We build laser welding cells for sheet-metal shops and need our own floor-mounted six-axis arm to carry the welding head.
The head and the control cabinet are bought separately.

1. Carry 25 kg at the tool flange in every position, with the load's centre up to 40 mm beyond the flange and 40 mm off its axis.
2. Reach 1,850 mm from the upright base axis to the wrist centre.
3. Joint speeds, from the floor up: 220, 180, 200, 360, 360 and 410°/s.
4. Total joint travel, in the same order, at least 300, 210, 220, 340, 230 and 640°.
5. Return to a taught point within ±0.05 mm.
6. Run from the cabinet's 220 V three-phase drives. Every axis must hold its load when power fails.
7. The forearm reaches into fixtures, so no cable may hang outside the arm beyond the elbow. The head's sensors need 24 V and ten signals on the forearm.
8. Protection to IP54 against shop dust and splashes.
9. If the control fails, the base, shoulder and elbow must be stopped before cables or main structure are damaged, even from full speed.
10. Bolt to our floor plates with four M16 anchors on a 300 mm square. The tool face follows ISO 9409-1-50-4-M6.
11. A lift truck with 100 x 40 mm forks must carry it. Ready to ship, it is at most 1.5 m high and 230 kg, and cannot unfold on the road.
12. Moving cables and any other consumables must be replaceable on site.
13. We expect to sell 400 a year. The arm should cost at most 11,000 dollars to make, without cabinet and head.

# The design

## What 25 kg asks of each joint

The worst resting case is the arm stretched level. The load lies 1.897 m from the shoulder axis (0.85 + 0.85 + 0.157 + 0.04), so it asks 25 × 9.81 × 1.897 = 465 N m. I estimate about 635 N m more for the links and drives. At the wrist the load's lever is 201 mm (197 along, 40 across): 49 N m, plus about 4 for the wrist itself.

The required speeds limit the ratios. J1 to J3 have motors for 5,000 rpm, J4 to J6 for 6,000.

| Axis | Needed at rest, N m | Rated, N m | Ratio | Motor at full speed, rpm |
|---|---|---|---|---|
| J1 | 0 | 1,030 | 129.85 | 4,760 |
| J2 | 1,100 | 1,225 | 161 | 4,830 |
| J3 | 415 | 555 | 145.61 | 4,850 |
| J4 | 53 | 70 | 79 | 4,740 |
| J5 | 53 | 63 | 80 | 4,800 |
| J6 | 10 | 39 | 50 | 3,420 |

J1 works mainly when it accelerates. The loaded arm has about 206 kg m² around it (estimate), so full speed in 0.4 s takes 206 × 3.84 / 0.4 = 1,980 N m, of 2,940 peak.

## Where the drives sit

| Choice | Alternative | Why it loses |
|---|---|---|
| J2 carries the weight alone | Spring or gas balancer | 1,100 N m is within 1,225 on the estimate, so it stays out unless the drawn masses ask more |
| J3 motor on the elbow axis | Motor at the shoulder with a parallel link | The link lies dead before 180°; the brief asks 220° |
| J1 motor beside a hollow reducer | Motor on the J1 axis | It fills the centre, and six leads must wind round the outside |
| J5 motor in the forearm, J6 motor in the wrist | Both behind the elbow, on nested shafts | The shafts fill J4's bore, where the sensors' lead must pass |

J1 and J2 share one 3 kW motor and J4 to J6 one 400 W size, which serves the cost target. All have brakes and absolute encoders. J1 to J4 use cycloidal reducers with their own main bearings; J5 and J6 use strain-wave units. Each reducer's output is screwed straight to its link and clocked by a dowel.

J1's extra gear pair, 30 to 106 teeth, runs ahead of the 36.75:1 reducer, so its play is divided. Backlash of 0.06 mm at a radius of 79.5 mm becomes 0.06 / 79.5 / 36.75 × 1,850 = 0.04 mm at full reach. That uses much of the repeatability allowance, so the flanks are ground.

## Iron below, aluminium above

The base and turret don't load J2. They are ductile iron, more than twice as stiff as aluminium. Above the shoulder mass is dear: 10 kg more at 1.3 m asks 128 N m, which is J2's whole margin. The links are therefore A356 aluminium.

The lower arm stands beside the turret on one side only. At mid-length it is a hollow section of about 170 × 86 mm with 9 mm walls. Taken as a plain box (W about 180,000 mm³), J2's 3,000 N m peak gives 17 MPa; its rounded corners raise that somewhat. Sideways bending, twist, the 56 mm core holes and fatigue aren't in this sum and must be added.

## Getting cables past turning joints

Six leads rise through a fixed 50 mm bore in J1. Rubber inserts grip them in the base and above the turret, so they twist only in between. At the end of travel that is 170° in about 0.38 m, or 450° a metre, and J4's loom gets 190° in about 0.45 m. Torsion cables commonly allow 180 to 360° a metre, so both need more free length or a better cable: these leads are a wear part.

The leads for J3 and beyond climb the lower arm in a 40 mm sleeve and enter the elbow through a gland. From there everything runs inside. The wrist's loom passes hollow J4. One cable for J6 continues through a hollow trunnion on J5's axis, with a slack bow to take the twist. The user connector sits on the forearm.

J5 is held in a fork, with the reducer in one cheek and the trunnion in the other; the trunnion carries a ball bearing in the wrist housing. The trunnion has play on its pilot, so it finds the reducer's axis before it is tightened.

## Stopping a runaway axis

J1 needs a stop beyond ±170°. A lug on the turret meets a steel pin in the base at 170.4°. Peak drive torque pushes with 2,940 / 0.166 = 18 kN, 72 mm above the socket. In the 32 mm root that is about 400 MPa: the surface yields a little, but full bending needs about 26 kN. In a crash the pin folds, the force climbing to an estimated 50 kN. The stretched, loaded arm brings 1,520 J; I estimate that the pin can take 2,400 J. A drive still pushing adds 510 J for every 10° that J1 turns meanwhile, so this isn't shown to suffice. It's made of soft S355 and is replaced afterwards.

J2 meets jacketed stop bolts and J3 a polyurethane bumper backed by steel. These are meant for the drives' peak torque (18 and 11 kN) and a slow overrun, not full speed; their strength is still to be worked out.

## How 400 a year are made

Sand casting suits this volume: hollow links need cores, and patterns cost far less than permanent moulds. Welded boxes would need more joints, and stress relief before boring. Outside, the castings have about 1° draft or more, and there is about 3 mm of stock on machined faces.

| Pieces | Material | Process |
|---|---|---|
| Base, turret | ductile iron | sand-cast, milled |
| Lower arm, elbow, neck, forearm, wrist housing, two covers | A356 | sand-cast, milled |
| Side covers | 6061 | laser-cut, milled |
| J6 adapter, reducer pulleys, J4 tube | 6061 | turned; pulley grooves milled |
| J1 wheel, pinion | 16MnCr5 | hobbed, case-hardened, ground |
| Trunnion, tool flange, J1 tube | C45 | turned; running seats ground |
| Bumper bush | 11SMnPb30 | turned |
| Stop pin | S355 | turned |
| Brackets, plates, fork pockets, brace | S235 | laser-cut, bent or welded; strut sawn |
| Zero plate | stainless 304 | laser-cut |
| Bumper, stop pads | polyurethane | turned, milled |
| Gaskets, cable seal | nitrile | laser-cut |
| Battery board | FR4 | etched, assembled |

One side cover fits both sides, and one reducer pulley serves J4 and J5. Motors, reducers, belts, bearings, seals, connectors and screws are bought.

## Assembly, transport and upkeep

The turret, with its J1 reducer, is lowered over the fixed cable tube and screwed to the base from below. The J2 drive and lower arm follow. The elbow is built on a bench with its J3 and J4 drives, then hoisted on. After neck and forearm, the J5 unit goes into its cheek from inside the fork, then come wrist housing, trunnion, J6 drive and tool flange. The cables and the arm's covers follow.

For service, the batteries come out on a lid at the rear. The wrist's loom unplugs on J4's axis, so that belt slides off over its end; J5's belt lies under a side cover. Slit seals and inserts release the J1 leads with their plugs on.

For shipping, the arm folds and a steel brace, screwed to the forearm and jacked against the turret, props it up. A prop alone would leave only the brakes to keep the forearm from rising, so a tie under the brace's foot is screwed to the turret as well. Two bolted pockets have openings of 106 × 45 mm for the forks.

## Against the brief

| Need | Verdict |
|---|---|
| 25 kg | J2 not shown: about 1,100 of 1,225 N m on estimated links, while the parts are 22 kg over budget, so it has to be summed from the drawn masses; the other joints are met on rated torque |
| Reach | Met: 150 + 850 + 850 = 1,850 mm |
| Speeds | Met on motor speed, at most 4,850 of 5,000 rpm on J1 to J3; torque there isn't shown: lifting the stretched load takes J2 1,100 × 3.14 = 3.5 kW, before losses, from a 3 kW motor, so its overload curve has to be checked |
| Travel | Met: 340, 237, 250, 380, 260, 720°; J2 needs the elbow opened and J3 the wrist straight for all of it |
| ±0.05 mm | To be tested; J1's gears alone can give 0.04 |
| Supply, holding | Supply met with 220 V motors; each has a brake, whose holding torque is to be tested |
| Cables, sensor supply | Missed for the head's own leads, which have no way inside the arm; met for the arm's own cables and the sensors' supply |
| IP54 | To be tested |
| Runaway stop | J1 missed: the pin is to be tested, but as it folds, at up to 50 kN, J4's bearing gets about 1,830 × 50 / 18 = 5,080 N m, of 2,320 allowed; J2 and J3 missed at full speed, where they rely on controller limits and brakes |
| Floor, tool face | Met: four 18 mm holes on a 300 mm square; J6's screws, on a 65 mm circle, need an 80 mm flange where the standard asks 63 outside, so the tool face stands on a 63 mm step, 6.5 mm high, ahead of their heads. Their eight wells notch its rim |
| Shipping | Forks, height and mass met: about 1.3 m high. The mass budget is 181 kg; the parts as drawn add up to about 203 kg, still under 230. Unfolding is to be tested: the brace keeps the forearm from sinking and from rising, but J2 still relies on its brake and needs a lock of its own |
| Service | Missed for J1's leads, met for the rest: these leads are gripped on the cover under the foot, so to change them the arm may have to be unbolted and lifted. Two pin holes set it back in place |
| Cost | Not costed: the parts have to be priced against 11,000 dollars; sand castings, shared motors and repeated parts serve it |

J4's bearing has little margin. I estimate 1,070 N m of tilt when J1 to J3 start together and 1,120 at J3's peak torque, of 1,160 allowed, and 1,830 in an emergency stop, of 2,320 allowed for a moment. These are estimates, so the tilt must be recalculated from the drawn links; gentler ramps or a larger bearing are the remedy if it comes out higher.

None of the following is in the model below yet. Points 1 and 2 hold up its release, as do J2's missing transport lock, the twist of the J1 and J4 leads and the checks left open above, and so does point 3 unless the buyer says yes:

1. Give J1 to J3 longer, softer stops, using the travel beyond the brief (40, 27 and 30°). Stroke and force have to be worked out with the drives still pushing; J4's bearing may have to grow.
2. Grip J1's leads inside the base, within reach of the connector opening, so that nobody works under a lifted arm. The clamp's place has to be worked out: the leads have only 118 mm to bend in between the connectors and the clamp, and they need their free length beyond it to twist.
3. Ask the buyer whether the head's leads may run outside the forearm; otherwise J4 needs a wider bore, and the wrist, where J6's motor sits on the axis, a new hollow layout with room for the laser fibre to bend.

design.py (build123d, millimetres) builds the pieces and their assembly, and ends with product, the parts list, where each made piece names the folder of its shop programs. Its other words: bodies: what moves as one, the first standing still; joins: how the copies of a body hold; joints: a tree, each at 0 in the pose drawn; couples: gears, screws, belts and cables; cables: drawn only; order: each copy with the way it comes from, and how far; show: about six seconds of the product at work; stands: false if it is held, hung or bolted down; mounted: what a wall, door or bench holds; yearly: how many are made in a year; spec: the ratings, loads, sizes and flows of such a product; drives: what moves each axis; tools: tool points with their payload. Part 1 of 5:

FILE: design.py
"""Six-axis laser welding arm, 25 kg at 1,850 mm, folded and braced as it is shipped."""

import math
from bisect import bisect
from collections import namedtuple
from functools import cache
from itertools import accumulate

from build123d import *


# ---------------------------------------------------------------- axes
SHOULDER_X, SHOULDER_Z = 150, 500  # J2, from the foot of J1
ARM_LENGTH = 850  # J2 to J3
ELBOW_OFFSET = 140  # J3 to J4
FOREARM_LENGTH = 838  # J3 to J5, along J4
WRIST_LENGTH = 157  # J5 to the tool flange
POSE = {"J1": 0, "J2": 47, "J3": -56, "J4": 0, "J5": 87, "J6": 0}  # from the upright pose with the forearm level
RANGE = {"J1": (-170, 170), "J2": (-160, 77), "J3": (-85, 165), "J4": (-190, 190), "J5": (-130, 130), "J6": (-360, 360)}
DIP = -POSE["J2"] - POSE["J3"]  # the forearm, below level
OVERRUN = {"J1": 0.4, "J3": 0.1}  # past the range, where the stop begins to bear

UP, DOWN, FRONT, BACK, FAR, NEAR = [Vector(v) for v in ((0, 0, 1), (0, 0, -1), (1, 0, 0), (-1, 0, 0), (0, 1, 0), (0, -1, 0))]
ORIGIN = Vector(0, 0, 0)
J2_CENTRE = Vector(SHOULDER_X, 0, SHOULDER_Z)
ARM_WAY = UP.rotate(Axis.Y, -POSE["J2"])
ARM = Plane(J2_CENTRE, x_dir=ARM_WAY, z_dir=FAR).location  # x along the lower arm, y to its front edge, z along J2
ELBOW = Pos(J2_CENTRE + ARM_WAY * ARM_LENGTH) * Rot(0, DIP, 0)  # on J3, x along the forearm
FORE = ELBOW * Pos(0, 0, ELBOW_OFFSET)  # on J4, above J3
J4_CENTRE, J5_CENTRE = UP * ELBOW_OFFSET, FRONT * FOREARM_LENGTH
WRIST = FORE * Pos(J5_CENTRE) * Rot(0, POSE["J5"] - 90, 0)  # on the wrist centre, the flange toward -z

# ---------------------------------------------------------------- shop standards
DRAFT = 1
STOCK = 3  # on cast faces that are machined
LEAD_IN, SPIGOT_PLAY, PILOT_PLAY = 0.5, 0.1, 0.08
PIN_M6, PIN_PRESS, PIN_PLAY = 0.01, 0.02, 0.03  # a dowel's oversize, and its stock reamers: under size where it is pressed, over size where it slips
FIT_K5, FIT_G6, FIT_P7 = 0.01, -0.02, -0.035  # the middle of each ISO 286 field, for bearing seats of 50 to 80
BEARING_FLOAT = 1  # the ring that turns against the load is pressed; the other slides
GASKET, GASKET_GAP = 1.2, 1  # nitrile sheet, free and squeezed
CORD, THIN_CORD, GROOVE_W, GROOVE_DEPTH = 2, 1.5, 2.6, 1.6  # O-rings and their grooves
PITCH = {3: 0.5, 4: 0.7, 5: 0.8, 6: 1, 8: 1.25, 10: 1.5, 12: 1.75, 16: 2}
TAP_DRILL = {3: 2.5, 4: 3.3, 5: 4.2, 6: 5, 8: 6.8, 10: 8.5, 12: 10.2, 16: 14}
PLUG_PITCH, PLUG_L, PLUG_TAPER = {8: 1, 10: 1, 14: 1.5}, {8: 8, 10: 8, 14: 10}, 16  # DIN 906 plugs, tapered 1 in 16
PORT_DEPTH, PLUG_BITE = 11.5, 2.5  # a plug binds once its middle is so far inside the port
GREASE_PLUG, WRIST_PLUG = 10, 8
CLEAR = {3: 3.4, 4: 4.5, 5: 5.5, 6: 6.6, 8: 9, 10: 11, 12: 13.5, 16: 18}
HEAD = {3: 5.5, 4: 7, 5: 8.5, 6: 10, 8: 13, 10: 16, 12: 18, 16: 24}  # ISO 4762
KEY = {3: 2.5, 4: 3, 5: 4, 6: 5, 8: 6, 10: 8, 12: 10, 16: 14}
SUNK_HEAD = 11.2  # ISO 10642 M5
CAPTIVE_WASHER, CAPTIVE_T = {6: 11, 8: 15}, 1.6  # hardened, under the screws that hold the aluminium links
NOTCH_DEPTH, NOTCH_L = 1.5, 14  # zero marks: a pair across each joint, in line when it stands at zero


# ---------------------------------------------------------------- features
def plane(at, way):
    across = FAR if abs(way.X) > 0.9 else FRONT
    return Plane(at, x_dir=across - way * across.dot(way), z_dir=way)


def polar(radius, angle):
    return radius * math.cos(math.radians(angle)), radius * math.sin(math.radians(angle))


def spots(at, way, places):
    return [plane(at, way).from_local_coords(p) for p in places]


def bolt_circle(at, way, pcd, count, start=0):
    return spots(at, way, [polar(pcd / 2, start + 360 * k / count) for k in range(count)])


def grid(w, h):
    return [(i * w / 2, j * h / 2) for i in (-1, 1) for j in (-1, 1)]


def turned(profile):
    """A profile of (radius, height), turned about z."""
    return Solid.revolve(Face(Wire.make_polygon([(r, 0, z) for r, z in profile])), 360, Axis.Z)


def outline(corners, radius=0):
    """A polygon with round corners; a third number gives a corner a radius of its own."""
    with BuildSketch() as sketch:
        Polygon(*[c[:2] for c in corners], align=None)
        for c in corners:
            if r := (c[2] if len(c) > 2 else radius):
                fillet(sketch.vertices().sort_by_distance((*c[:2], 0))[0], r)
    return sketch.face()


def panel(x0, x1, y0, y1, radius=0):
    return outline([(x0, y0), (x1, y0), (x1, y1), (x0, y1)], radius)


def disc(d, x=0, y=0):
    return Face(Wire.make_circle(d / 2, Plane((x, y, 0))))


def teardrop(big, small, centre):
    """Two circles of these radii and their tangents; the big one stands on the origin."""
    aim, spread = math.degrees(math.atan2(centre[1], centre[0])), math.degrees(math.acos((big - small) / math.hypot(*centre)))
    a = [Vector(polar(big, aim + t)) for t in (spread, 180, -spread)]
    b = [Vector(centre) + Vector(polar(small, aim + t)) for t in (-spread, 0, spread)]
    return Face(Wire([Edge.make_three_point_arc(*a), Edge.make_line(a[2], b[0]), Edge.make_three_point_arc(*b), Edge.make_line(b[2], a[0])]))


def stud(at, way, d, height, draft=2):
    """A cast boss that narrows toward its top."""
    return Solid.make_cone(d / 2 + height * math.tan(math.radians(draft)), d / 2, height, plane(at, way))


def rod(at, way, d, length):
    return Solid.make_cylinder(d / 2, length, plane(at, way))


def prism(face, way, length):
    return Solid.extrude(face, way * length)


def drafted(face, way, length, draft=DRAFT):
    """A flat outline drawn out along way, its walls leaning in."""
    return Solid.extrude_taper(face if face.normal_at().dot(way) > 0 else -face, way * length, draft)


def parted(face, near, far):
    """A side outline on the parting y = 0, drafted to both sides."""
    side = Plane.XZ * face
    return drafted(side, NEAR, near).fuse(drafted(side, FAR, far))


class Drilled(namedtuple("Drilled", "points way d depth kind rise sink", defaults=("drill", STOCK, 0))):
    """Holes from a face that looks along way. kind: drill, flat (a counterbore) or ream; sink: a countersink's diameter."""

    def cutters(self):
        r, s = self.d / 2, self.sink / 2
        mouth = [(s, self.rise), (s, 0), (r, r - s)] if s else [(r, self.rise)]
        end = [(r - 0.1, -self.depth), (r - 0.1, -self.depth - 1), (0, -self.depth - 1)] if self.kind == "ream" else [(0, -self.depth)]
        tool = turned([(0, self.rise), *mouth, (r, -self.depth), *end])
        return [plane(p, self.way).location * tool for p in self.points]


class Tapped(namedtuple("Tapped", "points way m depth through rise", defaults=(False, STOCK))):
    """Threads at their major diameter; a blind one is drilled three pitches deeper."""

    @property
    def pitch(self):
        return PITCH[self.m]

    @property
    def core(self):
        return TAP_DRILL[self.m]

    @property
    def drilled(self):
        return self.depth + (0 if self.through else 3 * self.pitch)

    def cutters(self):
        r, core = self.m / 2, self.core / 2
        end = [(r, -self.depth - 1), (0, -self.depth - 1)] if self.through else [(r, -self.depth), (core, -self.depth), (core, -self.drilled), (0, -self.drilled)]
        tool = turned([(0, self.rise), (r, self.rise), *end])
        return [plane(p, self.way).location * tool for p in self.points]

    def threads(self):
        return [{"male": False, "d": self.m, "pitch": self.pitch, "from": list(p), "to": list(p - self.way * self.depth)} for p in self.points]


class Port(Tapped):
    """The fine thread of a taper plug."""

    @property
    def pitch(self):
        return PLUG_PITCH[self.m]

    @property
    def core(self):
        return self.m - self.pitch


class Groove(namedtuple("Groove", "at way bore")):
    """An O-ring's groove in the wall of a bore, centred on `at`."""

    def cutters(self):
        return [rod(self.at - self.way * GROOVE_W / 2, self.way, self.bore + 2 * GROOVE_DEPTH, GROOVE_W)]


class Seat(namedtuple("Seat", "at way d depth fit rise", defaults=("H7", 0))):
    """A round recess from its mouth at `at`; one that has a fit has a lead-in."""

    def cutters(self):
        r, c = self.d / 2, LEAD_IN
        mouth = [(0, 0), (r + c, 0), (r, -c)] if self.fit else [(0, self.rise), (r, self.rise)]
        return [plane(self.at, self.way).location * turned([*mouth, (r, -self.depth), (0, -self.depth)])]


class Faced(namedtuple("Faced", "face way rise", defaults=(10,))):
    """A flat that is milled down to this outline."""

    def cutters(self):
        return [prism(self.face, self.way, self.rise)]


class Notch(namedtuple("Notch", "at way out")):
    """A zero mark: a vee in a face that looks along way, from `at` out over the face's edge."""

    def cutters(self):
        d = NOTCH_DEPTH
        vee = Plane(self.at, x_dir=self.way.cross(self.out), z_dir=self.out) * outline([(0, -d), (2 * d, d), (-2 * d, d)])
        return [prism(vee, self.out, NOTCH_L).fuse(Plane(self.at, x_dir=self.out, z_dir=self.way).location * turned([(0, -d), (2 * d, d), (0, d)]))]


def zero_mark(centre, way, out, rim):
    """A notch across the rim of a joint's face."""
    return Notch(centre + out * (rim + 4 - NOTCH_L), way, out)


def spot_face(at, way, d, rise=10):
    return Seat(at, way, d, 0, False, rise)


def sealed_seat(at, way, d, depth, cord=CORD):
    """A seat with an O-ring's groove round its mouth."""
    groove = GROOVE_DEPTH * cord / CORD
    return [Seat(at, way, d + 2 * GROOVE_W * cord / CORD, groove, False), Seat(at - way * groove, way, d, depth - groove)]


def cutters(cuts):
    return [tool for cut in cuts for tool in cut.cutters()]


# ---------------------------------------------------------------- sculpted bodies
def arch(x, y0, y1, mid, high, power, slope):
    """Half a section, from y1 over its crown to y0; power 2 is an ellipse, 6 nearly square. It leans in from the parting by slope."""
    y, half = (y0 + y1) / 2, (y1 - y0) / 2
    lean = min(slope * abs(high), 0.6 * half)
    turns = [k * math.pi / 400 for k in range(401)]
    rise = [abs(math.sin(t)) ** (2 / power) if 0 < k < 400 else 0 for k, t in enumerate(turns)]
    fine = [Vector(x, y + (half - lean * r) * math.copysign(abs(math.cos(t)) ** (2 / power), math.cos(t)), mid + high * r) for t, r in zip(turns, rise)]
    run = [0, *accumulate((b - a).length for a, b in zip(fine, fine[1:]))]
    marks = [(bisect(run, s := run[-1] * k / 12) - 1, s) for k in range(1, 12)]
    points = [fine[0], *(fine[i] + (fine[i + 1] - fine[i]) * ((s - run[i]) / (run[i + 1] - run[i])) for i, s in marks), fine[-1]]
    ways = [Vector(0, -lean, way * high).normalized() * (run[-1] / 12) for way in (1, -1)]
    return Edge.make_spline(points, ways, parameters=list(range(13)), scale=False)


def even(rows, count):
    """Rows at even steps, on curves that pass through the given ones without overshoot."""
    steps = [math.hypot(b[0] - a[0], max(abs(v - u) for u, v in zip(a[1:5], b[1:5]))) for a, b in zip(rows, rows[1:])]
    rates = [[(v - u) / h for u, v in zip(a, b)] for a, b, h in zip(rows, rows[1:], steps)]
    slopes = [rates[0], *([2 * p * q / (p + q) if p * q > 0 else 0 for p, q in zip(a, b)] for a, b in zip(rates, rates[1:])), rates[-1]]
    out = []
    for i in range(count):
        s, k = i * sum(steps) / (count - 1), 0
        while k < len(steps) - 1 and s > steps[k]:
            s, k = s - steps[k], k + 1
        t, h = s / steps[k], steps[k]
        out.append([(1 + 2 * t) * (1 - t) ** 2 * a + t * (1 - t) ** 2 * h * p + t * t * (3 - 2 * t) * b + t * t * (t - 1) * h * q for a, b, p, q in zip(rows[k], rows[k + 1], slopes[k], slopes[k + 1])])
    return out


def lofted(rows, mid=0, at=Plane.XY, count=20):
    """A smooth body along x. Rows: x, y0, y1, z0, z1, fullness below and above the parting at mid, and, if the lower half is narrower, its own y0."""
    rows, wires = even(rows, count), []
    for k, (x, y0, y1, z0, z1, below, above, *narrow) in enumerate(rows):
        a, b = rows[max(k - 1, 0)], rows[min(k + 1, count - 1)]
        slope = math.tan(math.radians(1.5)) * min(math.hypot(1, max(abs(b[1] - a[1]), abs(b[2] - a[2])) / (b[0] - a[0])), 4)
        edges = [arch(x, y0, y1, mid, z1 - mid, above, slope), arch(x, (*narrow, y0)[0], y1, mid, z0 - mid, below, slope)]
        wires.append(at * Wire(edges + [Edge.make_line((x, y0, mid), (x, y, mid)) for y in narrow]))
    return Solid.make_loft(wires)


def hub_end(row, way, mid):
    """Rows that close a body round a joint, from its tip to the joint's centre."""
    x, y0, y1, z0, z1, *full = row
    fractions = [(f, 1 - 1.3 * (1 - f) ** 4) for f in (0.12, 0.2, 0.3, 0.4, 0.5, 0.6, 0.7, 0.8, 0.87, 0.93, 0.97, 0.99)]
    return [(x + way * y1 * math.sqrt(1 - f * f), y0 * f, y1 * f, mid + (z0 - mid) * g, mid + (z1 - mid) * g, *full) for f, g in fractions]


def inset(rows, wall):
    """The rows of the room inside a wall."""
    def across(k, i):
        a, b = rows[max(k - 1, 0)], rows[min(k + 1, len(rows) - 1)]
        return wall * math.hypot(1, (b[i] - a[i]) / (b[0] - a[0]))
    return [(r[0], *(r[i] + across(k, i) * (1 if i % 2 else -1) for i in range(1, 5)), *r[5:7], *(y + across(k, 7) for y in r[7:])) for k, r in enumerate(rows)]


# ---------------------------------------------------------------- bought drives
# AC servos with brake and absolute encoder; the flange's face is z = 0 and the shaft points to +z.
Servo = namedtuple("Servo", "square corner flange stator brake encoder cap pilot pilot_h pcd screw shaft shaft_l shoulder key end_screw plug sockets")
BIG_SERVO = Servo(130, 165, 12, 130, 40, 44, 96, 110, 5, 145, 8, 22, 55, 29, 6, 8, 30, (34, 26))  # J1 and J2: 3 kW, 10 N m
MID_SERVO = Servo(100, 130, 10, 86, 34, 30, 80, 95, 5, 115, 8, 19, 45, 16, 6, 6, 24, (26, 20))  # J3: 1.5 kW, 4.8 N m
SMALL_SERVO = Servo(60, 80, 7, 66, 30, 24, 56, 50, 3, 70, 5, 14, 28, 8, 5, 5, 6, (12, 12))  # J4 and J5: 400 W, 1.27 N m
WRIST_SERVO = SMALL_SERVO._replace(sockets=(15,))  # J6: the same with one round socket for power, brake and encoder, which lies on the axis of J5
KEY_RISE = 2.5

# Reducers; the case's flange seats on z = 0, its spigot lies below and the output looks to +z.
Reducer = namedtuple("Reducer", "ratio d flange spigot spigot_l nose nose_h output output_h pcd count screw bore")
J1_REDUCER = Reducer(36.75, 250.5, 20, 199, 28, 199, 34, 170, 42, 233, 14, 10, 71)
J2_REDUCER = Reducer(161, 221, 22, 186, 36, 184, 36, 150, 44, 204, 16, 10, 40)
J3_REDUCER = Reducer(145.61, 183, 18, 150, 28, 150, 33, 124, 40, 168, 16, 8, 36)
J4_REDUCER = Reducer(79, 140, 10, 114, 40, 114, 21, 96, 26, 128, 12, 6, 37)
J5_REDUCER = Reducer(80, 110, 9, 86, 27.5, 90, 17.5, 68, 21, 98, 8, 5, 34)
J6_REDUCER = Reducer(50, 110, 9, 80, 16, 86, 18, 76, 19, 96, 10, 5, 12)
J3_CLOCK = -8  # of the elbow's three screw groups
# Each output's screws: places, thread, depth of the thread.
OUTPUT_SCREWS = {
    J1_REDUCER: ([polar(71, 30 * k + 15) for k in range(12)], 12, 19),
    J2_REDUCER: ([polar(r, 120 * k + a) for k in range(3) for r, a in [(65, 15.5 * i) for i in range(-2, 3)] + [(49, -22), (49, 22)]], 8, 18),
    J3_REDUCER: ([polar(r, 120 * k + a) for k in range(3) for r, a in [(47, 21.5 * (i - 1.5)) for i in range(4)] + [(30, -17), (30, 17)]], 8, 18),
    J4_REDUCER: ([polar(32, 36 * k) for k in range(10)], 8, 16),
    J5_REDUCER: ([polar(23, 45 * k) for k in range(8)], 5, 11),
    J6_REDUCER: ([polar(32.5, 45 * k + 22.5) for k in range(8)], 5, 8),
}
# Dowels; each is pressed into its link and stands `out` into the part that it clocks.
Pin = namedtuple("Pin", "d length out")
OUTPUT_PINS = {
    J1_REDUCER: ([(-52, 0)], Pin(10, 30, 14)),
    J2_REDUCER: ([polar(49, 120)], Pin(10, 30, 14)),
    J3_REDUCER: ([(-30, 0)], Pin(8, 20, 8)),
    J4_REDUCER: ([(0, 32)], Pin(5, 16, 6)),
    J5_REDUCER: ([polar(23, 22.5)], Pin(4, 12, 6)),
    J6_REDUCER: ([(0, 32.5)], Pin(4, 16, 6)),
}
SEAM_PIN, NOSE_PIN = Pin(6, 16, 6), Pin(4, 12, 5)  # neck to forearm, wrist to J6 adapter
# Grease goes in on the motor's side of J1 to J3 and leaves through a crank opening in the carrier; J4 has two ports in its spigot, between two O-rings.
GREASE_WAY, CRANK_OPENING, J4_PORT = 6, {J1_REDUCER: (52, 0), J2_REDUCER: (-62, 0), J3_REDUCER: (-47, 0)}, -11
INPUT_HUB, INPUT_PCD, INPUT_BORE = 44, 36, 28  # the ends of the J4 and J5 input shafts
J4_INPUT, J5_INPUT, J5_END_WALL = -63.5, -34.5, -16  # the J5 input runs in a bearing and a seal in the case's end wall, and in another pair in the output
J2_GEAR_END, J3_GEAR_END, J6_GEAR_END = 12, 0, -1  # where the screw into the motor's shaft bears

# HTD 5M belts, 9 wide, each on two pulleys of one size
BELT_PITCH, BELT_W, BELT_BACK, BELT_LAND = 5, 9, 1.2, 0.57
BELT_TOOTH = [(0.55, 2.06), (1.3, 1.3), (1.52, 0.3), (1.9, 0)]  # half its width at each height
J4_BELT, J5_BELT, PULLEY_TEETH = 63, 112, 36
J4_SPAN, J5_SPAN = [(teeth - PULLEY_TEETH) * BELT_PITCH / 2 for teeth in (J4_BELT, J5_BELT)]
PULLEY_R = PULLEY_TEETH * BELT_PITCH / (2 * math.pi)
PULLEY_D, PULLEY_DEPTH, PULLEY_ROOT_R, PULLEY_TIP_R, PULLEY_FLARE = 56.15, 2.16, 1.56, 0.48, 6  # the groove H5M of ISO 13050
PULLEY_W, PULLEY_SINK, BELT_FROM_MOTOR = 12, 3.2, 21.5  # the belt runs in the plane of the input shaft's end
PLATE_W, PLATE_H, PLATE_T, PLATE_R = 62, 92, 5, 10  # motor plates
PLATE_SLOTS, PLATE_TRAVEL = grid(36, 78), 4

# ---------------------------------------------------------------- base
FOOT, FOOT_H, FOOT_R, FOOT_PAD, FOOT_RELIEF = 363, 29.5, 28, 105, 12
ANCHOR_SQUARE, ANCHOR_SEAT, ANCHOR_WASHER = 300, 25, (17, 30, 3)
FLOOR_PIN, FLOOR_PINS = 8, [(166, -122), (-166, 122)]  # reamed, to set the foot in its place again
BASE_TOP, BASE_R, BASE_WALL = 266, 134, 8
FOOT_EDGE, BASE_BLEND = 3, [(178, 24), (169, 29)]  # the round of the foot's rim, and where the cone runs out into it
BASE_FLARE = [(159, 40), (152, 66), (142, 125), (136, 180), (BASE_R, 225)]
DECK_UNDER, DECK_TOP, BASE_WELL = 208, 230, 256
BOX_X, BOX_HALF, BOX_Z, BOX_H, BOX_RIM = -220, 95, 120, 140, 14
BOX_ROOF = [(-160, 238), (-100, 238)]
BOX_HEEL = [(-100, 20), (-174, 20), (-186, 48)]
# J1's stop is a tough steel pin. It stands the drive's peak torque; a crash bends it, at about 50 kN, and it is then changed.
# The loaded arm at full reach and speed brings 1,520 J, and the pin takes 2,400 J before the turret's lug can pass over it.
STOP_LUG, PAD_T, STOP_HEAD, STOP_NECK, STOP_TOP = 22, 6, 22, 259, 285
STOP_D, STOP_PLAY, STOP_MOUTH, STOP_DEPTH, STOP_LOCK, STOP_LOCK_L = 32, 0.1, 200, 50, 6, 10  # its shank, socket and set screw
STOP_X = -(STOP_LUG / 2 + PAD_T + STOP_HEAD / 2) / math.sin(math.radians(180 - RANGE["J1"][1] - OVERRUN["J1"]))
STOP_NOTCH, STOP_NOTCH_FRONT = [(20, STOP_MOUTH + STOCK), (44, 240), (44, STOP_TOP + 5)], 21  # half the room in which it bends
STOP_SADDLE, STOP_RIB, STOP_RIB_Z = [(30, 142), (30, 184), (58, 238)], 12, 174  # half the boss round its socket, and a rib across the box
J1_OUTLET, J1_MARK = Vector(BASE_R + 2, 0, 215.5), FRONT.rotate(Axis.Z, 45)
FORK_BOSS, FORK_BOSS_X, FORK_BOSS_Y, FORK_BOSS_Z = 30, 75, 140, 228
PANEL_T, SOCKET_Y, SOCKET_CUT, SOCKET_SCREWS = 4, 50, (35, 82), grid(32, 103)  # rectangular connectors, size 16B
PANEL_SCREWS, LID_SCREWS = grid(172, 84), grid(32, 126)
LID_W, LID_T, LID_WINDOW = 52, 3, (40, 100)  # the battery lid between the connectors
BOARD_W, BOARD_H, BOARD_T, BOARD_HOLES, STANDOFF, STANDOFF_D = 38, 96, 1.6, grid(28, 86), 10, 4.2
BOARD_PLUG, CELL_HOLDERS, HOLDER_PEG, HOLDER_PEGS = (0, -41), [(-9.5, -16), (9.5, -16)], 2.64, [(-6, 2.75), (6, 49.23)]  # AA holders
TUBE_D, TUBE_BORE, TUBE_SEAT, TUBE_COLLAR, TUBE_TOP = 60, 50, 61, 69, 387
TUBE_TIP, TUBE_LEAD = 56, 6  # the lead-in for the seal's lip, DIN 3760
DECK_PLUG_PCD, WELL_FLOOR, WEEP_D = 222, DECK_TOP - 8, 6
FLOOR_D, FLOOR_BORE, FLOOR_T, FLOOR_PCD, FLOOR_SEAT = 332, 286, 2, 316, 14  # the cover under the foot
FLOOR_CLAMP = (-82, 0)
EARTH_AT, LUG_T, LUG_L = Vector(0, -46, DECK_UNDER), 0.8, 12
POCKET_X0, POCKET_X1, POCKET_Y, POCKET_Z, POCKET_T = -121, 75, 276, 200, 6  # fork pockets, for forks of 100 x 40 (ISO 2328 class 2)
BAR_L, BAR_H, BAR_T = 190, 50, 10
LOOP_X, LOOP_W, LOOP_SPAN, LOOP_H, LOOP_T, LOOP_R = (-103, 50), 30, 116, 50, 5, 5

# ---------------------------------------------------------------- turret
TURRET_Z, TURRET_R, TURRET_TOP, TURRET_WALL, TURRET_RING, CHAMBER_TOP = 268, 137, 395, 9, 294, 380
LEDGE = [(-145, 342), (-5, 342, 110), (72, 297, 30), (145, 297)]
DRUM_R, DRUM_Y, DRUM_WALL, WEB_Y = 125, -100, 12, -26
WEB = [(92, 297), (140, 297), (180, 322, 40), (246, 418), (150, 480), (92, 400)]
HEEL = [(46, 385), (100, 385), (100, 470), (36, 470), (48, 425, 40)]
LUG = [(128, 267), (141, 267), (145, STOP_NECK, 2), (184, STOP_NECK, 2), (187, 305, 40), (200, 346), (128, 346)]
LUG_ROOT, LUG_ROOT_W = [(125, 266), (144, 266), (144, 292), (183, 292), (185, 306), (194, 340), (125, 340)], 44  # it braces the lug above and behind the pads
PAD_AT, PAD_W, PAD_H, PAD_HOLES = Vector(165, 0, 275), 38, 32, [(-11, -8), (11, 8)]
PAD_SINK, PAD_BORE = 2, 12.5  # the screws' heads stay below the pad's face when it is squeezed
GEAR_MODULE, WHEEL_TEETH, PINION_TEETH, BACKLASH = 1.5, 106, 30, 0.03  # ground flanks; each gear has half the backlash
J1_MOTOR_AT = Vector(0, GEAR_MODULE * (WHEEL_TEETH + PINION_TEETH) / 2, 390)
MOTOR_PAD, MOTOR_PAD_UNDER, PINION_HOLE = 68, 366, 54
WHEEL_Z, WHEEL_W, WHEEL_HUB, WHEEL_PCD, PINION_W = 338, 20, 86, 104, 26.5
J1_BEARING, J1_BEARING_Z, J1_SEAL, J1_SEAL_Z = (80, 100, 10), 364, (TUBE_D, 80, 8), 376
# The leads that rise through J1 (diameter, x, y): power and signal bundles, J1 power and encoder, J2 power and encoder
RISERS, RISER_SPREAD = [(17, -5, -10), (14, -11, 6), (11, 1, 14), (6, 11, 12.5), (11, 13, 3), (6, 12, -9)], 1.2
CABLE_SEAT, CABLE_SEAT_D, CABLE_SEAL_D, CABLE_SEAL_T, SLIT = 391, 58, 60, 5, 0.4
# A split block squeezes a rubber insert round these leads at each end of their twist
LEAD_CLAMP_W, LEAD_CLAMP_L, LEAD_CLAMP_BORE, LEAD_CLAMP_RISE, LEAD_CLAMP_SCREWS = 64, 20, 54, 33, 48
LEAD_CLAMP_Z = CABLE_SEAT + CABLE_SEAL_T + 1
LEAD_T, LEAD_SEAT, LEAD_FOOT, LEAD_SCREWS = 4, TURRET_TOP - STOCK, (-100, -56, -66), [(-89, -57), (-67, -57)]  # the bracket on the turret's roof
LEAD_UPRIGHT = [(32, 400, 2), (32, 416, 4), (-26, 432, 10), (-34, 496, 8), (-72, 496, 8), (LEAD_FOOT[0], 440, 10)]
SLEEVE_CLAMP, SLEEVE_LEAN = (-52, 478), 50  # where the sleeve begins
J2_SEAT, DRUM_RING = -64, -38
DOG_R, DOG_ANGLE, DOG_BOSS, STOP_THREAD = 165, 11, 40, 16  # J2 stops
BUFFER_ANGLES, BUFFER_Y, BUFFER_D, BUFFER_L, BUFFER_STUD, BUFFER_RIB = (-182, 77), -81, 32, 20, 25, 14
BUFFERS = [J2_CENTRE + UP.rotate(Axis.Y, -a) * DOG_R + FAR * BUFFER_Y for a in BUFFER_ANGLES]
JACK_AT = Vector(72, 0, 610)
TIE_AT, TIE_W, TIE_T, TIE_END = JACK_AT + Vector(-14, 0, -13), 32, 6, 10.5  # the brace is tied to the side of the boss that it is jacked against
ZERO_AT, ZERO_W, ZERO_H, ZERO_T, ZERO_HOLES = Vector(277, -8, 482), 12, 28, 2, [(0, -9), (0, 9)]
J2_MARK = (ZERO_AT + NEAR * ZERO_AT.Y - J2_CENTRE).normalized()  # in line with the plate's tick
J1_PLUG, J1_PLUG_RING, J1_PLUG_SINK = Vector(-36, DRUM_Y, 366), 30, 1.5  # J1's grease inlet, in a round recess
SIDE_PAD_AT, SIDE_PAD_HOLES = Vector(-5, -141, 314), [(-9, 0), (9, 0)]
HARNESS_D, CLAMP_D, CLAMP_L, CLAMP_RISE, CLAMP_SCREWS = 40, 50, 28, 29, 15
BRACKET_T, BRACKET_R = 5, 5
STAY = Pos(-34, -118, 344) * Rot(0, 0, 200)  # the harness bracket on the turret
STAY_W, STAY_HEEL, STAY_L, STAY_DROP, STAY_CLAMP, STAY_HOLES = 30, 8, 100, 40, 27, (0, 20)

# ---------------------------------------------------------------- lower arm
ARM_PARTING, ARM_FACE, HUB_FACE, POCKET_FLOOR, ARM_WALL = -131, -192, -104, -130, 9
# along, rear edge, front edge, outer crown, inner crown, fullness outside and inside
ARM_ROWS = [
    (0, -105, 105, -215, -106, 4.5, 5),
    (100, -122, 90, -213, -106, 4.2, 5),
    (190, -137, 64, -208, -106, 3.6, 4.5),
    (340, -147, 36, -199, -106, 3, 4),
    (490, -143, 27, -197, -106, 3, 4),
    (610, -127, 38, -197, -106, 3, 4),
    (690, -113, 49, -196, -106, 3, 4),
    (770, -96, 65, -190, -106, 3.2, 4.5),
    (ARM_LENGTH, -80, 80, -176, -106, 3.5, 5),
]
SHOULDER_POCKET, ELBOW_POCKET = (87, 32, (172, -54)), 58
SHOULDER_HUB, ELBOW_HUB, HUB_BLEND, HUB_DRAFT = 238, 168, 42, 0.6
POCKET_STEP, POCKET_STEP_H, POCKET_DISH, POCKET_DISH_H = 126, 6, 70, 1.5
HUB_RECESS, ARM_SINK = 4, 10
CORE_HOLES, CORE_PLUG, CORE_PLUG_L = [(330, -53), (650, -40)], 56, 8
J3_LUG, J3_LUG_LEAD, J3_LUG_ROOTS, J3_LUG_BACK = 36, 14, [(-14, -18), (-14, 26)], 12  # the bumper meets one lug folded and one open
EAR_AT, EAR_HOLES = (786, -10), [(0, -8), (0, 8)]
LOW_BRACKET = [(185, -80), (204, -80), (204, -130), (174, -130), (174, -152), (138, -152), (138, -130), (110, -130), (110, -112), (185, -112)]
HIGH_BRACKET = [(712, -73), (797, -66), (797, -90), (774, -104), (712, -101)]
LOW_SCREWS, HIGH_SCREWS, LOW_CLAMP, HIGH_CLAMP = [(195, -90), (195, -110)], [(723, -86), (787, -77)], (156, -139), (757, -93)

# ---------------------------------------------------------------- elbow
ELBOW_BACK, ELBOW_FRONT, ELBOW_WALL, ELBOW_FRAME = 35, 222, 8, 16
# along, underside, top, far side, near side, fullness far and near, underside of the far half
ELBOW_ROWS = [
    (29, -80, 211, -118, 80, 5, 3.5, 70),
    (70, -64, 221, -118, 84, 5, 3.5, 70),
    (105, -42, 223, -118, 86, 5, 3.4, 69),
    (128, -18, 223, -117, 86, 4.6, 3.2, 68),
    (146, 10, 223, -112, 85, 3.8, 2.9, 66),
    (162, 37, 222, -101, 83, 3, 2.6, 64),
    (180, 56, 219, -87, 79, 2.4, 2.3, 63),
    (203, 63, 216, -76, 75, 2, 2, 64.5),
    (228, 65, 214, -74, 74, 2, 2, 66),
]
J3_DRUM_R, J3_SEAT, J3_MOTOR_Y, J3_MOTOR_TURN, J3_THROAT = 97, -68, -2, -40, 111
J3_CABLE_HOLE, J3_CABLE_D = (80, -24), 34  # it passes the motor's plugs
J4_SEAT, J4_LAND, J4_SEAL_X, ELBOW_NOSE = 200, 172, 179, 148  # the bore round the spigot, with an O-ring between the grease ports and the belt's room
J4_MOTOR_AT = J4_CENTRE + Vector(J4_SEAT + J4_INPUT - BELT_FROM_MOTOR, J4_SPAN, 0)
J4_SEAL_BORE = J4_REDUCER.spigot - 0.5
J4_PORTS, J4_PORT_R = (DOWN, FAR), 86
ENTRY_AT, ENTRY_W, ENTRY_T, ENTRY_SCREWS, ENTRY_HOLE, GLAND_THREAD = Vector(122, -88, 147), 82, 3, grid(64, 64), 58, 40
BUMPER_AT, BUMPER_D, BUMPER_L, BUMPER_BORE, BUMPER_WASHER = Vector(110, -97, 75), 46, 16, 30, (13, 37, 3)
BUSH_FOOT, BUSH_FOOT_T, BUSH_SPIGOT, BUSH_SPIGOT_L = 42, 12, 22, 5  # the steel foot seats on the arm's lug once the bumper has given 2 mm
TOP_BOSSES, TOP_BOSS_Z, TOP_BOSS_D = (97, 150), 231, 20
# The rear cover's outline (y, z) at its seat and at its back, and the opening under it
CAP_SEAT = [(-72, 103, 8), (2, 103, 12), (22, 77, 12), (112, 77, 32), (112, 207, 35), (-70, 205, 45)]
CAP_BACK = [(-66, 105, 8), (6, 105, 12), (25, 92, 12), (106, 92, 26), (106, 185, 28), (-55, 172, 40)]
CAP_X, CAP_WALL, CAP_FLANGE, CAP_NOTCH, CAP_SCREWS = -30, 5, 6, 6, [(-56, 118), (-42, 183), (60, 198), (60, 85)]
OPENING = [(-40, 111), (28, 111), (28, 92), (103, 92), (103, 188), (28, 188), (28, 172), (-40, 172)]
HOOD, HOOD_L, HOOD_WALL, HOOD_FLANGE = (73, 62, (45, -38)), 162, 5, 8  # over the J3 motor
HOOD_SCREWS = [(-70, 38), (-56, -56), (66, -103), (108, -10), (70, 41), (-15, 78)]
HOOD_BLANKS = [(-21, 61), (25, 126)]  # drain and vent, closed by screws: angle round the cover's narrow end, depth
# The wrist's loom unplugs on the axis of J4, so that the belt comes off over its end
LOOM_BAR = [(-60, 133), (-26, 133), (-16, 124), (16, 124), (16, 156), (-34, 156), (-44, 165), (-60, 165)]
LOOM_BAR_T, LOOM_BAR_SCREWS, LOOM_SOCKET_SCREWS = 4, [(-52, 141), (-52, 157)], [(-9, 0), (9, 0)]
LOOM_W, LOOM_SOCKET_L, LOOM_ENTRY, LOOM_THREAD, LOOM_PLUG_L, COUPLING_L = 30, 38, (22, 25), 26, 38, 6

# ---------------------------------------------------------------- neck and forearm
NECK_BACK, NECK_FRONT, NECK_D, NECK_WALL = 223, 418, 144, 7
NECK_FLOOR, NECK_SPOT, NECK_FLANGE, NECK_MOUTH, NECK_SPIGOT, NECK_PCD = 237, 18, 20, 84, 112, 96
SPIGOT_X = NECK_FRONT - 4
MARK_AT, MARK_W, MARK_H, MARK_RISE, MARK_HOLES = Vector(NECK_FRONT + 5, -75, 0), 22, 36, 9, [(0, -8), (0, 8)]  # the raised pad across the seam
LINER_D, LINER_BORE, LINER_END, LINER_FLANGE, LINER_T, LINER_PCD = 26, 22, 127, 48, 4, 37
FORE_COLLAR, FORE_WALL = 434, 7
FORE_HOLE, FORE_SEAT, FORE_SEAT_D, ACCESS_PLUG = 68, 432, 110, 14
FORE_ROWS = [(FORE_COLLAR - 1, -70.5, 70.5, -70.5, 70.5, 2, 2), (456, -66, 66, -74, 74, 2.3, 2.3), (495, -64, 64, -85, 85, 3.2, 3.2), (542, -63, 63, -103, 103, 8, 8)]
COVER_X, COVER_R, COVER_Y, COVER_T, COVER_CORNER, COVER_SINK = 540, 62, 97, 6, 3, 4.2
TIP_X, TIP_R, TIP_BLEND = FOREARM_LENGTH + COVER_R, 10, 4  # the round boss on the fork's tip
BELT_ROOM_R, BELT_ROOM_DEPTH = 33, 3  # in the cover
RIM_R, RIM_X, BLANKS = 55.5, (550, 630, 714, 789), [(x, z) for x in (727, 773) for z in (-41, 41)]
RIM_SCREWS = [(x, s * RIM_R) for x in RIM_X for s in (-1, 1)] + [(FOREARM_LENGTH + x, z) for x, z in (polar(RIM_R, a) for a in (-77, 77))] + [(TIP_X, 0)]
TRAY_X, TRAY_R, TRAY_Y, TRAY_CORNER, CHAMBER_R, FORK_ROOT, FORK_Y = 556, 50, 74, 8, 56, 706, 66
J5_SEAT, J5_SCREW_SEAT, TRUNNION_SEAT, MOTOR_WALL = -59, -71, 76, 15
# Two shells, screwed onto a forked post, squeeze a rubber insert round the wrist's leads and end their twist in J4
LOOM_LEADS, LOOM_SPREAD = (5, 6, 6, 7), 5.5  # J5 encoder, user, J5 power, J6
SHELL_X, SHELL_L, SHELL_W, SHELL_H, SHELL_BORE, SHELL_SCREWS, SQUEEZED = 565, 16, 44, 15, 22, 32, 1
LOOM_POST, LOOM_POST_T = [(8, -TRAY_Y), (8, -40), (24, -30), (24, -19)], 14
# A lined P-clip grips J6's cable on each side of J5, one size under it
CLIP_D, CLIP_W, CLIP_T, CLIP_LINER, CLIP_RIM, CLIP_BEND, CLIP_GAP, CLIP_REACH, CLIP_END = 6, 12, 0.8, 1.5, 1.2, 1.5, 0.2, 11.5, 17.5
CLIP_RISE, TRAY_CLIP_AT, CLIP_LUG = CLIP_D / 2 + CLIP_LINER + CLIP_T, Vector(640, TRAY_Y, -41), 14
J5_MOTOR_AT = Vector(FOREARM_LENGTH - J5_SPAN, J5_SEAT + J5_INPUT + BELT_FROM_MOTOR, 0)
USER_AT, USER_L, USER_W, USER_SCREWS, USER_HOLE = Vector(585, 0, 66), 76, 24, [(-32, 0), (32, 0)], 16
BRACE_AT, BRACE_HEAD, BRACE_SCREWS = Vector(649, 0, -66), (-27, 39, 46, 8), [(27, -16), (27, 16)]
BRACE_BOSS = 13
STRUT_W, STRUT_WALL, STRUT_L, BRACE_FOOT, JACK_L = 30, 2, 384, (48, 142, 40, 10), 70

# ---------------------------------------------------------------- wrist
BARREL_R, WRIST_FAR, WRIST_NEAR, NOSE_D, NOSE_Z, NOSE_BORE, J6_SEAT = 56, 57, -40, 108, -90, 84, -120
J5_BEARING, J5_SEAL, J5_SHOULDER = (60, 78, 10), (60, 80, 8), 73
WRIST_ROOM = (-32, 37, 48)
J6_MOTOR_Z, ADAPTER_HOLE = NOSE_Z + 4, 30
J6_PLUG_D, J6_PLUG_L = 19, 26
YOKE_T, YOKE_HALF, YOKE_GAP, YOKE_TOE, YOKE_H, YOKE_CLIP, YOKE_SCREWS = 3, 21, 10, 11, 42, 35, [(-15.5, 6), (15.5, 6)]  # it stands astride that plug, inside the trunnion
TRUNNION_FLANGE, TRUNNION_T, TRUNNION_PILOT, TRUNNION_BORE, TRUNNION_PCD = 94, 6, 64, 48, 80
FLANGE_D, FLANGE_SPIGOT, FLANGE_STEP, FLANGE_SINK = 80, 30, 11.5, 12.3  # the tool face stands on a step, ahead of the heads of J6's screws
FLANGE_T = WRIST_LENGTH + J6_SEAT - J6_REDUCER.output_h
ISO_PCD, ISO_D, ISO_RECESS, ISO_DEPTH, ISO_PIN = 50, 63, 31.5, 6, 6  # ISO 9409-1-50-4-M6


def case_holes(unit, at, way):
    return bolt_circle(at, way, unit.pcd, unit.count, 180 / unit.count)


def output_holes(unit, at, way, turn=0):
    return spots(at, way, [Vector(p).rotate(Axis.Z, turn) for p in OUTPUT_SCREWS[unit][0]])


def pin_holes(unit, at, way, turn=0, depth=None):
    """The dowels' holes in the link that lies on an output; way is the output's own, and a given depth goes through."""
    places, pin = OUTPUT_PINS[unit]
    return Drilled(spots(at, way, [Vector(p).rotate(Axis.Z, turn) for p in places]), -way, pin.d - PIN_PRESS, depth or pin.length - pin.out + 1, "ream", 0.5)


def motor_holes(servo, at, way, turn=0):
    return bolt_circle(at, way, servo.pcd, 4, 45 + turn)


def clamp_holes(at):
    return [(at[0] + s * CLAMP_SCREWS / 2, at[1]) for s in (-1, 1)]


# ================================================================ base
BOX_AT, STOP_AT = Vector(BOX_X, 0, BOX_Z), Vector(STOP_X, 0, STOP_MOUTH)
STOP_LOCK_AT = STOP_AT + Vector(-STOP_D / 2 - STOP_LOCK_L, 0, 10 - STOP_DEPTH)  # behind the battery lid
ANCHORS = spots(UP * ANCHOR_SEAT, UP, grid(ANCHOR_SQUARE, ANCHOR_SQUARE))
J1_OUTPUT_Z = TURRET_Z - J1_REDUCER.output_h
FORK_BOSSES = {side: [Vector(x, side * FORK_BOSS_Y, FORK_BOSS_Z) for x in (-FORK_BOSS_X, FORK_BOSS_X)] for side in (-1, 1)}


def box_side(wall=0, back=BOX_X - STOCK - 1.5):
    low, high = BOX_Z - BOX_H / 2 + wall, BOX_Z + BOX_H / 2 - wall
    if wall:
        return outline([(back, low), (BOX_HEEL[2][0] + wall, low), (BOX_HEEL[1][0] + wall, FOOT_H), (BOX_ROOF[1][0], FOOT_H), (BOX_ROOF[1][0], DECK_UNDER - 4), (wall - BASE_R - 2, DECK_UNDER - 4), (-BASE_R, BOX_ROOF[0][1] - wall - 2), (BOX_ROOF[0][0] + wall / 2, BOX_ROOF[0][1] - wall - 2), (back, high + wall / 2)], 5)
    return outline([(back, low, 0), *BOX_HEEL[::-1], *BOX_ROOF[::-1], (BOX_X + 6, high + 3), (back, high + 3, 0)], 6)


def cone(wall, top):
    """The flared body, or the room inside its wall."""
    flare = BASE_BLEND + BASE_FLARE if not wall else [(BASE_FLARE[0][0] - wall - 1, -STOCK - 1)] + [(r - wall, z) for r, z in BASE_FLARE[1:-1]] + [(BASE_R - wall, top - 8)]
    with BuildPart() as body:
        with BuildSketch(Plane.XZ) as side:
            with BuildLine():
                Spline(*flare)
                Polyline(flare[-1], (flare[-1][0] - bool(wall) * 8, top), (0, top), (0, flare[0][1]), flare[0])
            make_face()
        revolve(side.sketch, Axis.Z)
    return body.part


def mirrored(half):
    """The corners of a symmetric outline, from those of one half."""
    return [*half, *[(-u, *rest) for u, *rest in half[::-1]]]


def stop_notch():
    """A vee in the box's roof, in which the stop pin can bend to either side; it drains to the rear."""
    (_, floor), *_, (half, top) = STOP_NOTCH
    with BuildPart() as notch:
        extrude(Plane.YZ.offset(BOX_X) * outline(mirrored([(STOP_NOTCH[0][0] - 2, floor - 3), *STOP_NOTCH[1:]])), -BOX_X, dir=FRONT)
        add(parted(panel(BOX_X + 6, STOP_X + STOP_NOTCH_FRONT, floor, top - 1, 3), half + 1, half + 1), mode=Mode.INTERSECT)
    return notch.part


def stop_room():
    """The notch and the pin's socket, as cored."""
    return stop_notch().fuse(rod(STOP_AT + DOWN * (STOP_DEPTH - STOCK), UP, STOP_D - 2 * STOCK, STOP_DEPTH + STOCK))


def stop_saddle():
    """The boss round the socket and its notch, tied to the deck and to both sides of the box."""
    wall, (half, top) = STOP_D / 2 + STOP_LOCK_L, STOP_SADDLE[-1]
    with BuildPart() as saddle:
        extrude(Plane.YZ.offset(STOP_X - wall) * outline(mirrored(STOP_SADDLE), 5), 2 * wall, dir=FRONT)
        extrude(Plane.XZ * outline([(STOP_X, STOP_RIB_Z), (STOP_X + wall, STOP_RIB_Z), (10 - BASE_R, DECK_UNDER - STOCK - 3), (10 - BASE_R, top), (STOP_X, top)]), STOP_SADDLE[0][0] - 5, both=True)
        extrude(Plane.XZ * panel(STOP_X - STOP_RIB / 2, STOP_X + STOP_RIB / 2, STOP_RIB_Z, top, 4), BOX_HALF, both=True)
    return saddle.part


@cache
def base_form():
    """The outside as cast; it parts on y = 0."""
    half, taper = FOOT / 2, FOOT / 2 * math.tan(math.radians(DRAFT))
    plan = outline([(-half, 0, 0), (taper - half, -180), (half - taper, -180), (half, 0, 0), (half - taper, 180), (taper - half, 180)], FOOT_R)
    with BuildPart() as foot:
        extrude(Pos(0, 0, -10) * plan, 50, dir=UP)
        add(parted(panel(-FOOT, FOOT, -STOCK - taper, FOOT_H), FOOT, FOOT), mode=Mode.INTERSECT)
        fillet([e for e in foot.edges() if e.bounding_box().min.Z > FOOT_H / 2 and e.center().Y ** 2 > 1], FOOT_EDGE)
    with BuildPart() as box:
        add(parted(box_side(), BOX_HALF, BOX_HALF))
        chamfer([e for f in box.faces().filter_by(Axis.Y) for e in f.edges() if e.center().X > BOX_X], 3)
    with BuildPart() as form:
        add(cone(0, BASE_TOP + 10))
        add(parted(panel(-FOOT, FOOT, 0, BASE_TOP + STOCK + 1.5), FOOT, FOOT), mode=Mode.INTERSECT)
        add([foot.part, box.part])
        add([stud(Vector(p.X, side * 95, p.Z), FAR * side, FORK_BOSS, FORK_BOSS_Y - 95) for side, points in FORK_BOSSES.items() for p in points])
    return form.part

@cache
def base_room():
    wide, high = BOX_HALF - BOX_RIM - 3, BOX_H / 2 - BOX_RIM
    with BuildPart() as room:
        add(cone(BASE_WALL, DECK_UNDER - STOCK))
        extrude(Plane.XZ * box_side(BASE_WALL, BOX_X + BOX_RIM), BOX_HALF - BASE_WALL - 1, both=True)
        add(stop_saddle(), mode=Mode.SUBTRACT)
        add(prism(plane(BOX_AT + BACK * 10, FRONT) * panel(-wide, wide, -high, high, 5), FRONT, 30))
        for turn in (0, 90):  # relief between the corner pads
            add(Rot(0, 0, turn) * prism(Plane.XZ.offset(-200) * panel(-FOOT_PAD, FOOT_PAD, -20, FOOT_RELIEF, 6), NEAR, 400))
        add(rod(UP * FOOT_RELIEF, DOWN, FLOOR_D + 12, 30))
        well, bore, boss = BASE_WELL / 2, TUBE_SEAT / 2 - STOCK, J1_REDUCER.output / 2
        add(turned([(0, 200), (bore, 200), (bore, J1_OUTPUT_Z + STOCK), (boss - STOCK, J1_OUTPUT_Z + STOCK), (boss - STOCK, DECK_TOP + STOCK), (boss + 8, DECK_TOP + STOCK), (boss + 16, WELL_FLOOR), (well - 6, WELL_FLOOR), (well, DECK_TOP), (well, 280), (0, 280)]))
    return room.part


DECK_HOLES = Tapped(bolt_circle(UP * WELL_FLOOR, UP, DECK_PLUG_PCD, 8, 22.5), UP, 10, WELL_FLOOR - DECK_UNDER + STOCK, True)  # for the machining clamps, then plugged
FLOOR_SCREWS = [polar(FLOOR_PCD / 2, 22.5 + 45 * k) for k in range(8)]
COVER_SEAT = spot_face(UP * FLOOR_SEAT, DOWN, FLOOR_D + 4, STOCK)
BASE_CUTS = [
    DECK_HOLES,
    Drilled([Vector(0, BASE_R, WELL_FLOOR + WEEP_D / 2 + 0.5)], FAR, WEEP_D, BASE_R - BASE_WELL / 2 + 8),
    COVER_SEAT,
    Tapped(spots(UP * FLOOR_SEAT, DOWN, FLOOR_SCREWS), DOWN, 5, 8),
    *[Faced(Pos(p.X, p.Y) * panel(-52, 52, -52, 52, 11), DOWN) for p in ANCHORS],
    spot_face(UP * DECK_UNDER, DOWN, J1_REDUCER.output - 4, 4),
    Tapped([EARTH_AT], DOWN, 5, 9),
    Drilled(spots(ORIGIN, DOWN, grid(ANCHOR_SQUARE, ANCHOR_SQUARE)), DOWN, CLEAR[16], FOOT_H),
    Drilled([Vector(p) for p in FLOOR_PINS], DOWN, FLOOR_PIN, FOOT_H, "ream"),
    spot_face(UP * BASE_TOP, UP, 2 * BASE_R + 4, STOCK + 2),
    spot_face(STOP_AT, UP, STOP_D + 5, STOCK + 2),
    Seat(STOP_AT, UP, STOP_D, STOP_DEPTH),
    Tapped([STOP_LOCK_AT], BACK, STOP_LOCK, STOP_LOCK_L, True),
    spot_face(UP * DECK_TOP, UP, J1_REDUCER.output + 28),
    Seat(UP * DECK_TOP, UP, J1_REDUCER.output, DECK_TOP - J1_OUTPUT_Z),
    Seat(UP * J1_OUTPUT_Z, UP, TUBE_SEAT, J1_OUTPUT_Z - DECK_UNDER + 1),
    Drilled(output_holes(J1_REDUCER, UP * J1_OUTPUT_Z, UP), UP, CLEAR[12], J1_OUTPUT_Z - DECK_UNDER + 1),
    pin_holes(J1_REDUCER, UP * J1_OUTPUT_Z, DOWN, depth=J1_OUTPUT_Z - DECK_UNDER + 1),
    Drilled([Vector(*CRANK_OPENING[J1_REDUCER], J1_OUTPUT_Z)], UP, GREASE_WAY, J1_OUTPUT_Z - J1_OUTLET.Z),
    Drilled([J1_OUTLET], FRONT, GREASE_WAY + 1, J1_OUTLET.X - CRANK_OPENING[J1_REDUCER][0] + GREASE_WAY),
    Port([J1_OUTLET], FRONT, GREASE_PLUG, PORT_DEPTH + J1_OUTLET.X - BASE_R),
    zero_mark(UP * BASE_TOP, UP, J1_MARK, BASE_R),
    Drilled(ANCHORS, UP, 33, 0, "flat", 5),
    Faced(plane(BOX_AT, FRONT) * panel(-BOX_HALF - 6, BOX_HALF + 6, -BOX_H / 2 - 6, BOX_H / 2 + 9, 11), BACK),
    Tapped(spots(BOX_AT, BACK, PANEL_SCREWS + LID_SCREWS), BACK, 5, 9.5),
    *[Tapped(points, FAR * side, 12, 18.5) for side, points in FORK_BOSSES.items()],
]


def make_base():
    with BuildPart() as base:
        add(base_form())
        add([base_room(), stop_room()], mode=Mode.SUBTRACT)
        add(cutters(BASE_CUTS), mode=Mode.SUBTRACT)
    return base.part


def slab(face, thickness, cuts=()):
    """A flat piece on z = 0."""
    with BuildPart() as piece:
        extrude(face, thickness, dir=UP)
        if cuts:
            add(cutters(cuts), mode=Mode.SUBTRACT)
    return piece.part


def pierced(face, *holes):
    """A flat outline less (diameter, places) or other outlines."""
    with BuildSketch() as sketch:
        add(face)
        for hole in holes:
            add(hole if isinstance(hole, Face) else [disc(hole[0], *p) for p in hole[1]], mode=Mode.SUBTRACT)
    return sketch.face()


def centred(w, h, radius=0):
    return panel(-w / 2, w / 2, -h / 2, h / 2, radius)


SOCKET_HOLES = [(side * SOCKET_Y + x, y) for side in (-1, 1) for x, y in SOCKET_SCREWS]
CONNECTOR_PLATE_CUTS = [Tapped(spots(UP * PANEL_T, UP, SOCKET_HOLES), UP, 4, PANEL_T, True)]
BATTERY_LID_CUTS = [Drilled(spots(UP * LID_T, UP, BOARD_HOLES), UP, STANDOFF_D, LID_T + 1)]


def connector_plate_blank():
    return pierced(centred(2 * BOX_HALF - 4, BOX_H - 2, 6), (CLEAR[5], PANEL_SCREWS + LID_SCREWS), centred(*LID_WINDOW, 1), *[Pos(side * SOCKET_Y, 0) * centred(*SOCKET_CUT, 2) for side in (-1, 1)])


def make_connector_plate():
    return slab(connector_plate_blank(), PANEL_T, CONNECTOR_PLATE_CUTS)


def make_connector_gasket():
    return slab(pierced(centred(2 * BOX_HALF - 4, BOX_H - 2, 6), (CLEAR[5], PANEL_SCREWS + LID_SCREWS), centred(2 * (BOX_HALF - BOX_RIM - 3), BOX_H - 2 * BOX_RIM, 5)), GASKET)


def battery_lid_blank():
    return pierced(centred(LID_W, BOX_H - 2, 4), (CLEAR[5], LID_SCREWS))


def make_battery_lid():
    return slab(battery_lid_blank(), LID_T, BATTERY_LID_CUTS)


def make_battery_gasket():
    return slab(pierced(battery_lid_blank(), centred(*LID_WINDOW, 1)), GASKET)


def make_base_cover():
    return slab(pierced(disc(FLOOR_D), (CLEAR[5], FLOOR_SCREWS + [(FLOOR_CLAMP[0], s * LEAD_CLAMP_SCREWS / 2) for s in (-1, 1)])), FLOOR_T)


def make_base_gasket():
    return slab(pierced(disc(FLOOR_D), (CLEAR[5], FLOOR_SCREWS), disc(FLOOR_BORE)), GASKET)


def make_battery_board():
    return slab(pierced(centred(BOARD_W, BOARD_H), (3.2, BOARD_HOLES), (HOLDER_PEG, [(x + u, y + v) for x, y in CELL_HOLDERS for u, v in HOLDER_PEGS])), BOARD_T)


def revolved(profile, cuts=()):
    """A turned piece about z."""
    with BuildPart() as piece:
        with BuildSketch(Plane.XZ) as section:
            Polygon(*profile, align=None)
        revolve(section.sketch, Axis.Z)
        if cuts:
            add(cutters(cuts), mode=Mode.SUBTRACT)
    return piece.part


def stepped(outside, inside, c=LEAD_IN):
    """A turned profile from steps of (diameter, from, to), outside and inside, with its proud square corners chamfered."""
    corners = [(d / 2, z) for d, z0, z1 in outside for z in (z0, z1)] + [(d / 2, z) for d, z0, z1 in inside[::-1] for z in (z1, z0)]
    profile = []
    for a, b, e in zip(corners[-1:] + corners, corners, corners[1:] + corners):
        into, out = Vector(b) - Vector(a), Vector(e) - Vector(b)
        proud = b[0] > 0 and into.cross(out).Z > 0 and into.dot(out) == 0 and min(into.length, out.length) >= 1.6 * c
        profile += [(p.X, p.Y) for p in (Vector(b) - into.normalized() * c, Vector(b) + out.normalized() * c)] if proud else [b]
    return profile


PRESS = 0.1  # on a ground seat in a bored hole
J1_TUBE = stepped([(TUBE_COLLAR, DECK_UNDER - 5, DECK_UNDER), (TUBE_SEAT + PRESS, DECK_UNDER, J1_OUTPUT_Z), (TUBE_D, J1_OUTPUT_Z, TUBE_TOP)], [(TUBE_BORE, DECK_UNDER - 5, TUBE_TOP)], 1)
J1_TUBE = [{(TUBE_D / 2, TUBE_TOP - 1): (TUBE_D / 2, TUBE_TOP - TUBE_LEAD), (TUBE_D / 2 - 1, TUBE_TOP): (TUBE_TIP / 2, TUBE_TOP)}.get(corner, corner) for corner in J1_TUBE]


def make_j1_cable_tube():
    return revolved(J1_TUBE)


# Its taper spreads the bend over the free length.
STOP_PIN = stepped([(STOP_D - STOP_PLAY, STOP_MOUTH - STOP_DEPTH, STOP_MOUTH), (STOP_HEAD, STOP_NECK, STOP_TOP)], [(0, STOP_MOUTH - STOP_DEPTH, STOP_TOP)], 1)


def make_stop_pin():
    return revolved(STOP_PIN)


def make_pocket_plate():
    return slab(centred(POCKET_X1 - POCKET_X0, POCKET_Y - FORK_BOSS_Y - BAR_T, 2), POCKET_T)


def make_pocket_bar():
    return slab(pierced(centred(BAR_L, BAR_H, 3), (CLEAR[12], [(x, FORK_BOSS_Z - POCKET_Z - BAR_H / 2) for x in (-FORK_BOSS_X, FORK_BOSS_X)])), BAR_T)


def make_pocket_loop():
    out, inside = LOOP_SPAN / 2, LOOP_SPAN / 2 - LOOP_T
    section = outline([(-out, 0), (-inside, 0), (-inside, LOOP_H - LOOP_T, LOOP_R), (inside, LOOP_H - LOOP_T, LOOP_R), (inside, 0), (out, 0), (out, LOOP_H, LOOP_R + LOOP_T), (-out, LOOP_H, LOOP_R + LOOP_T)])
    with BuildPart() as loop:
        extrude(Plane.YZ * section, LOOP_W / 2, both=True)
    return loop.part


# ================================================================ turret
DRUM = plane(J2_CENTRE, NEAR).location  # z points to the lower arm
J2_PLUG = J2_CENTRE + Vector(0, 3, 103)  # J2's grease inlet
LEAD_HOLES = [Vector(*p, LEAD_SEAT) for p in LEAD_SCREWS]


def stay_point(x, y=0, z=0):
    return (STAY * Pos(x, y, z)).position
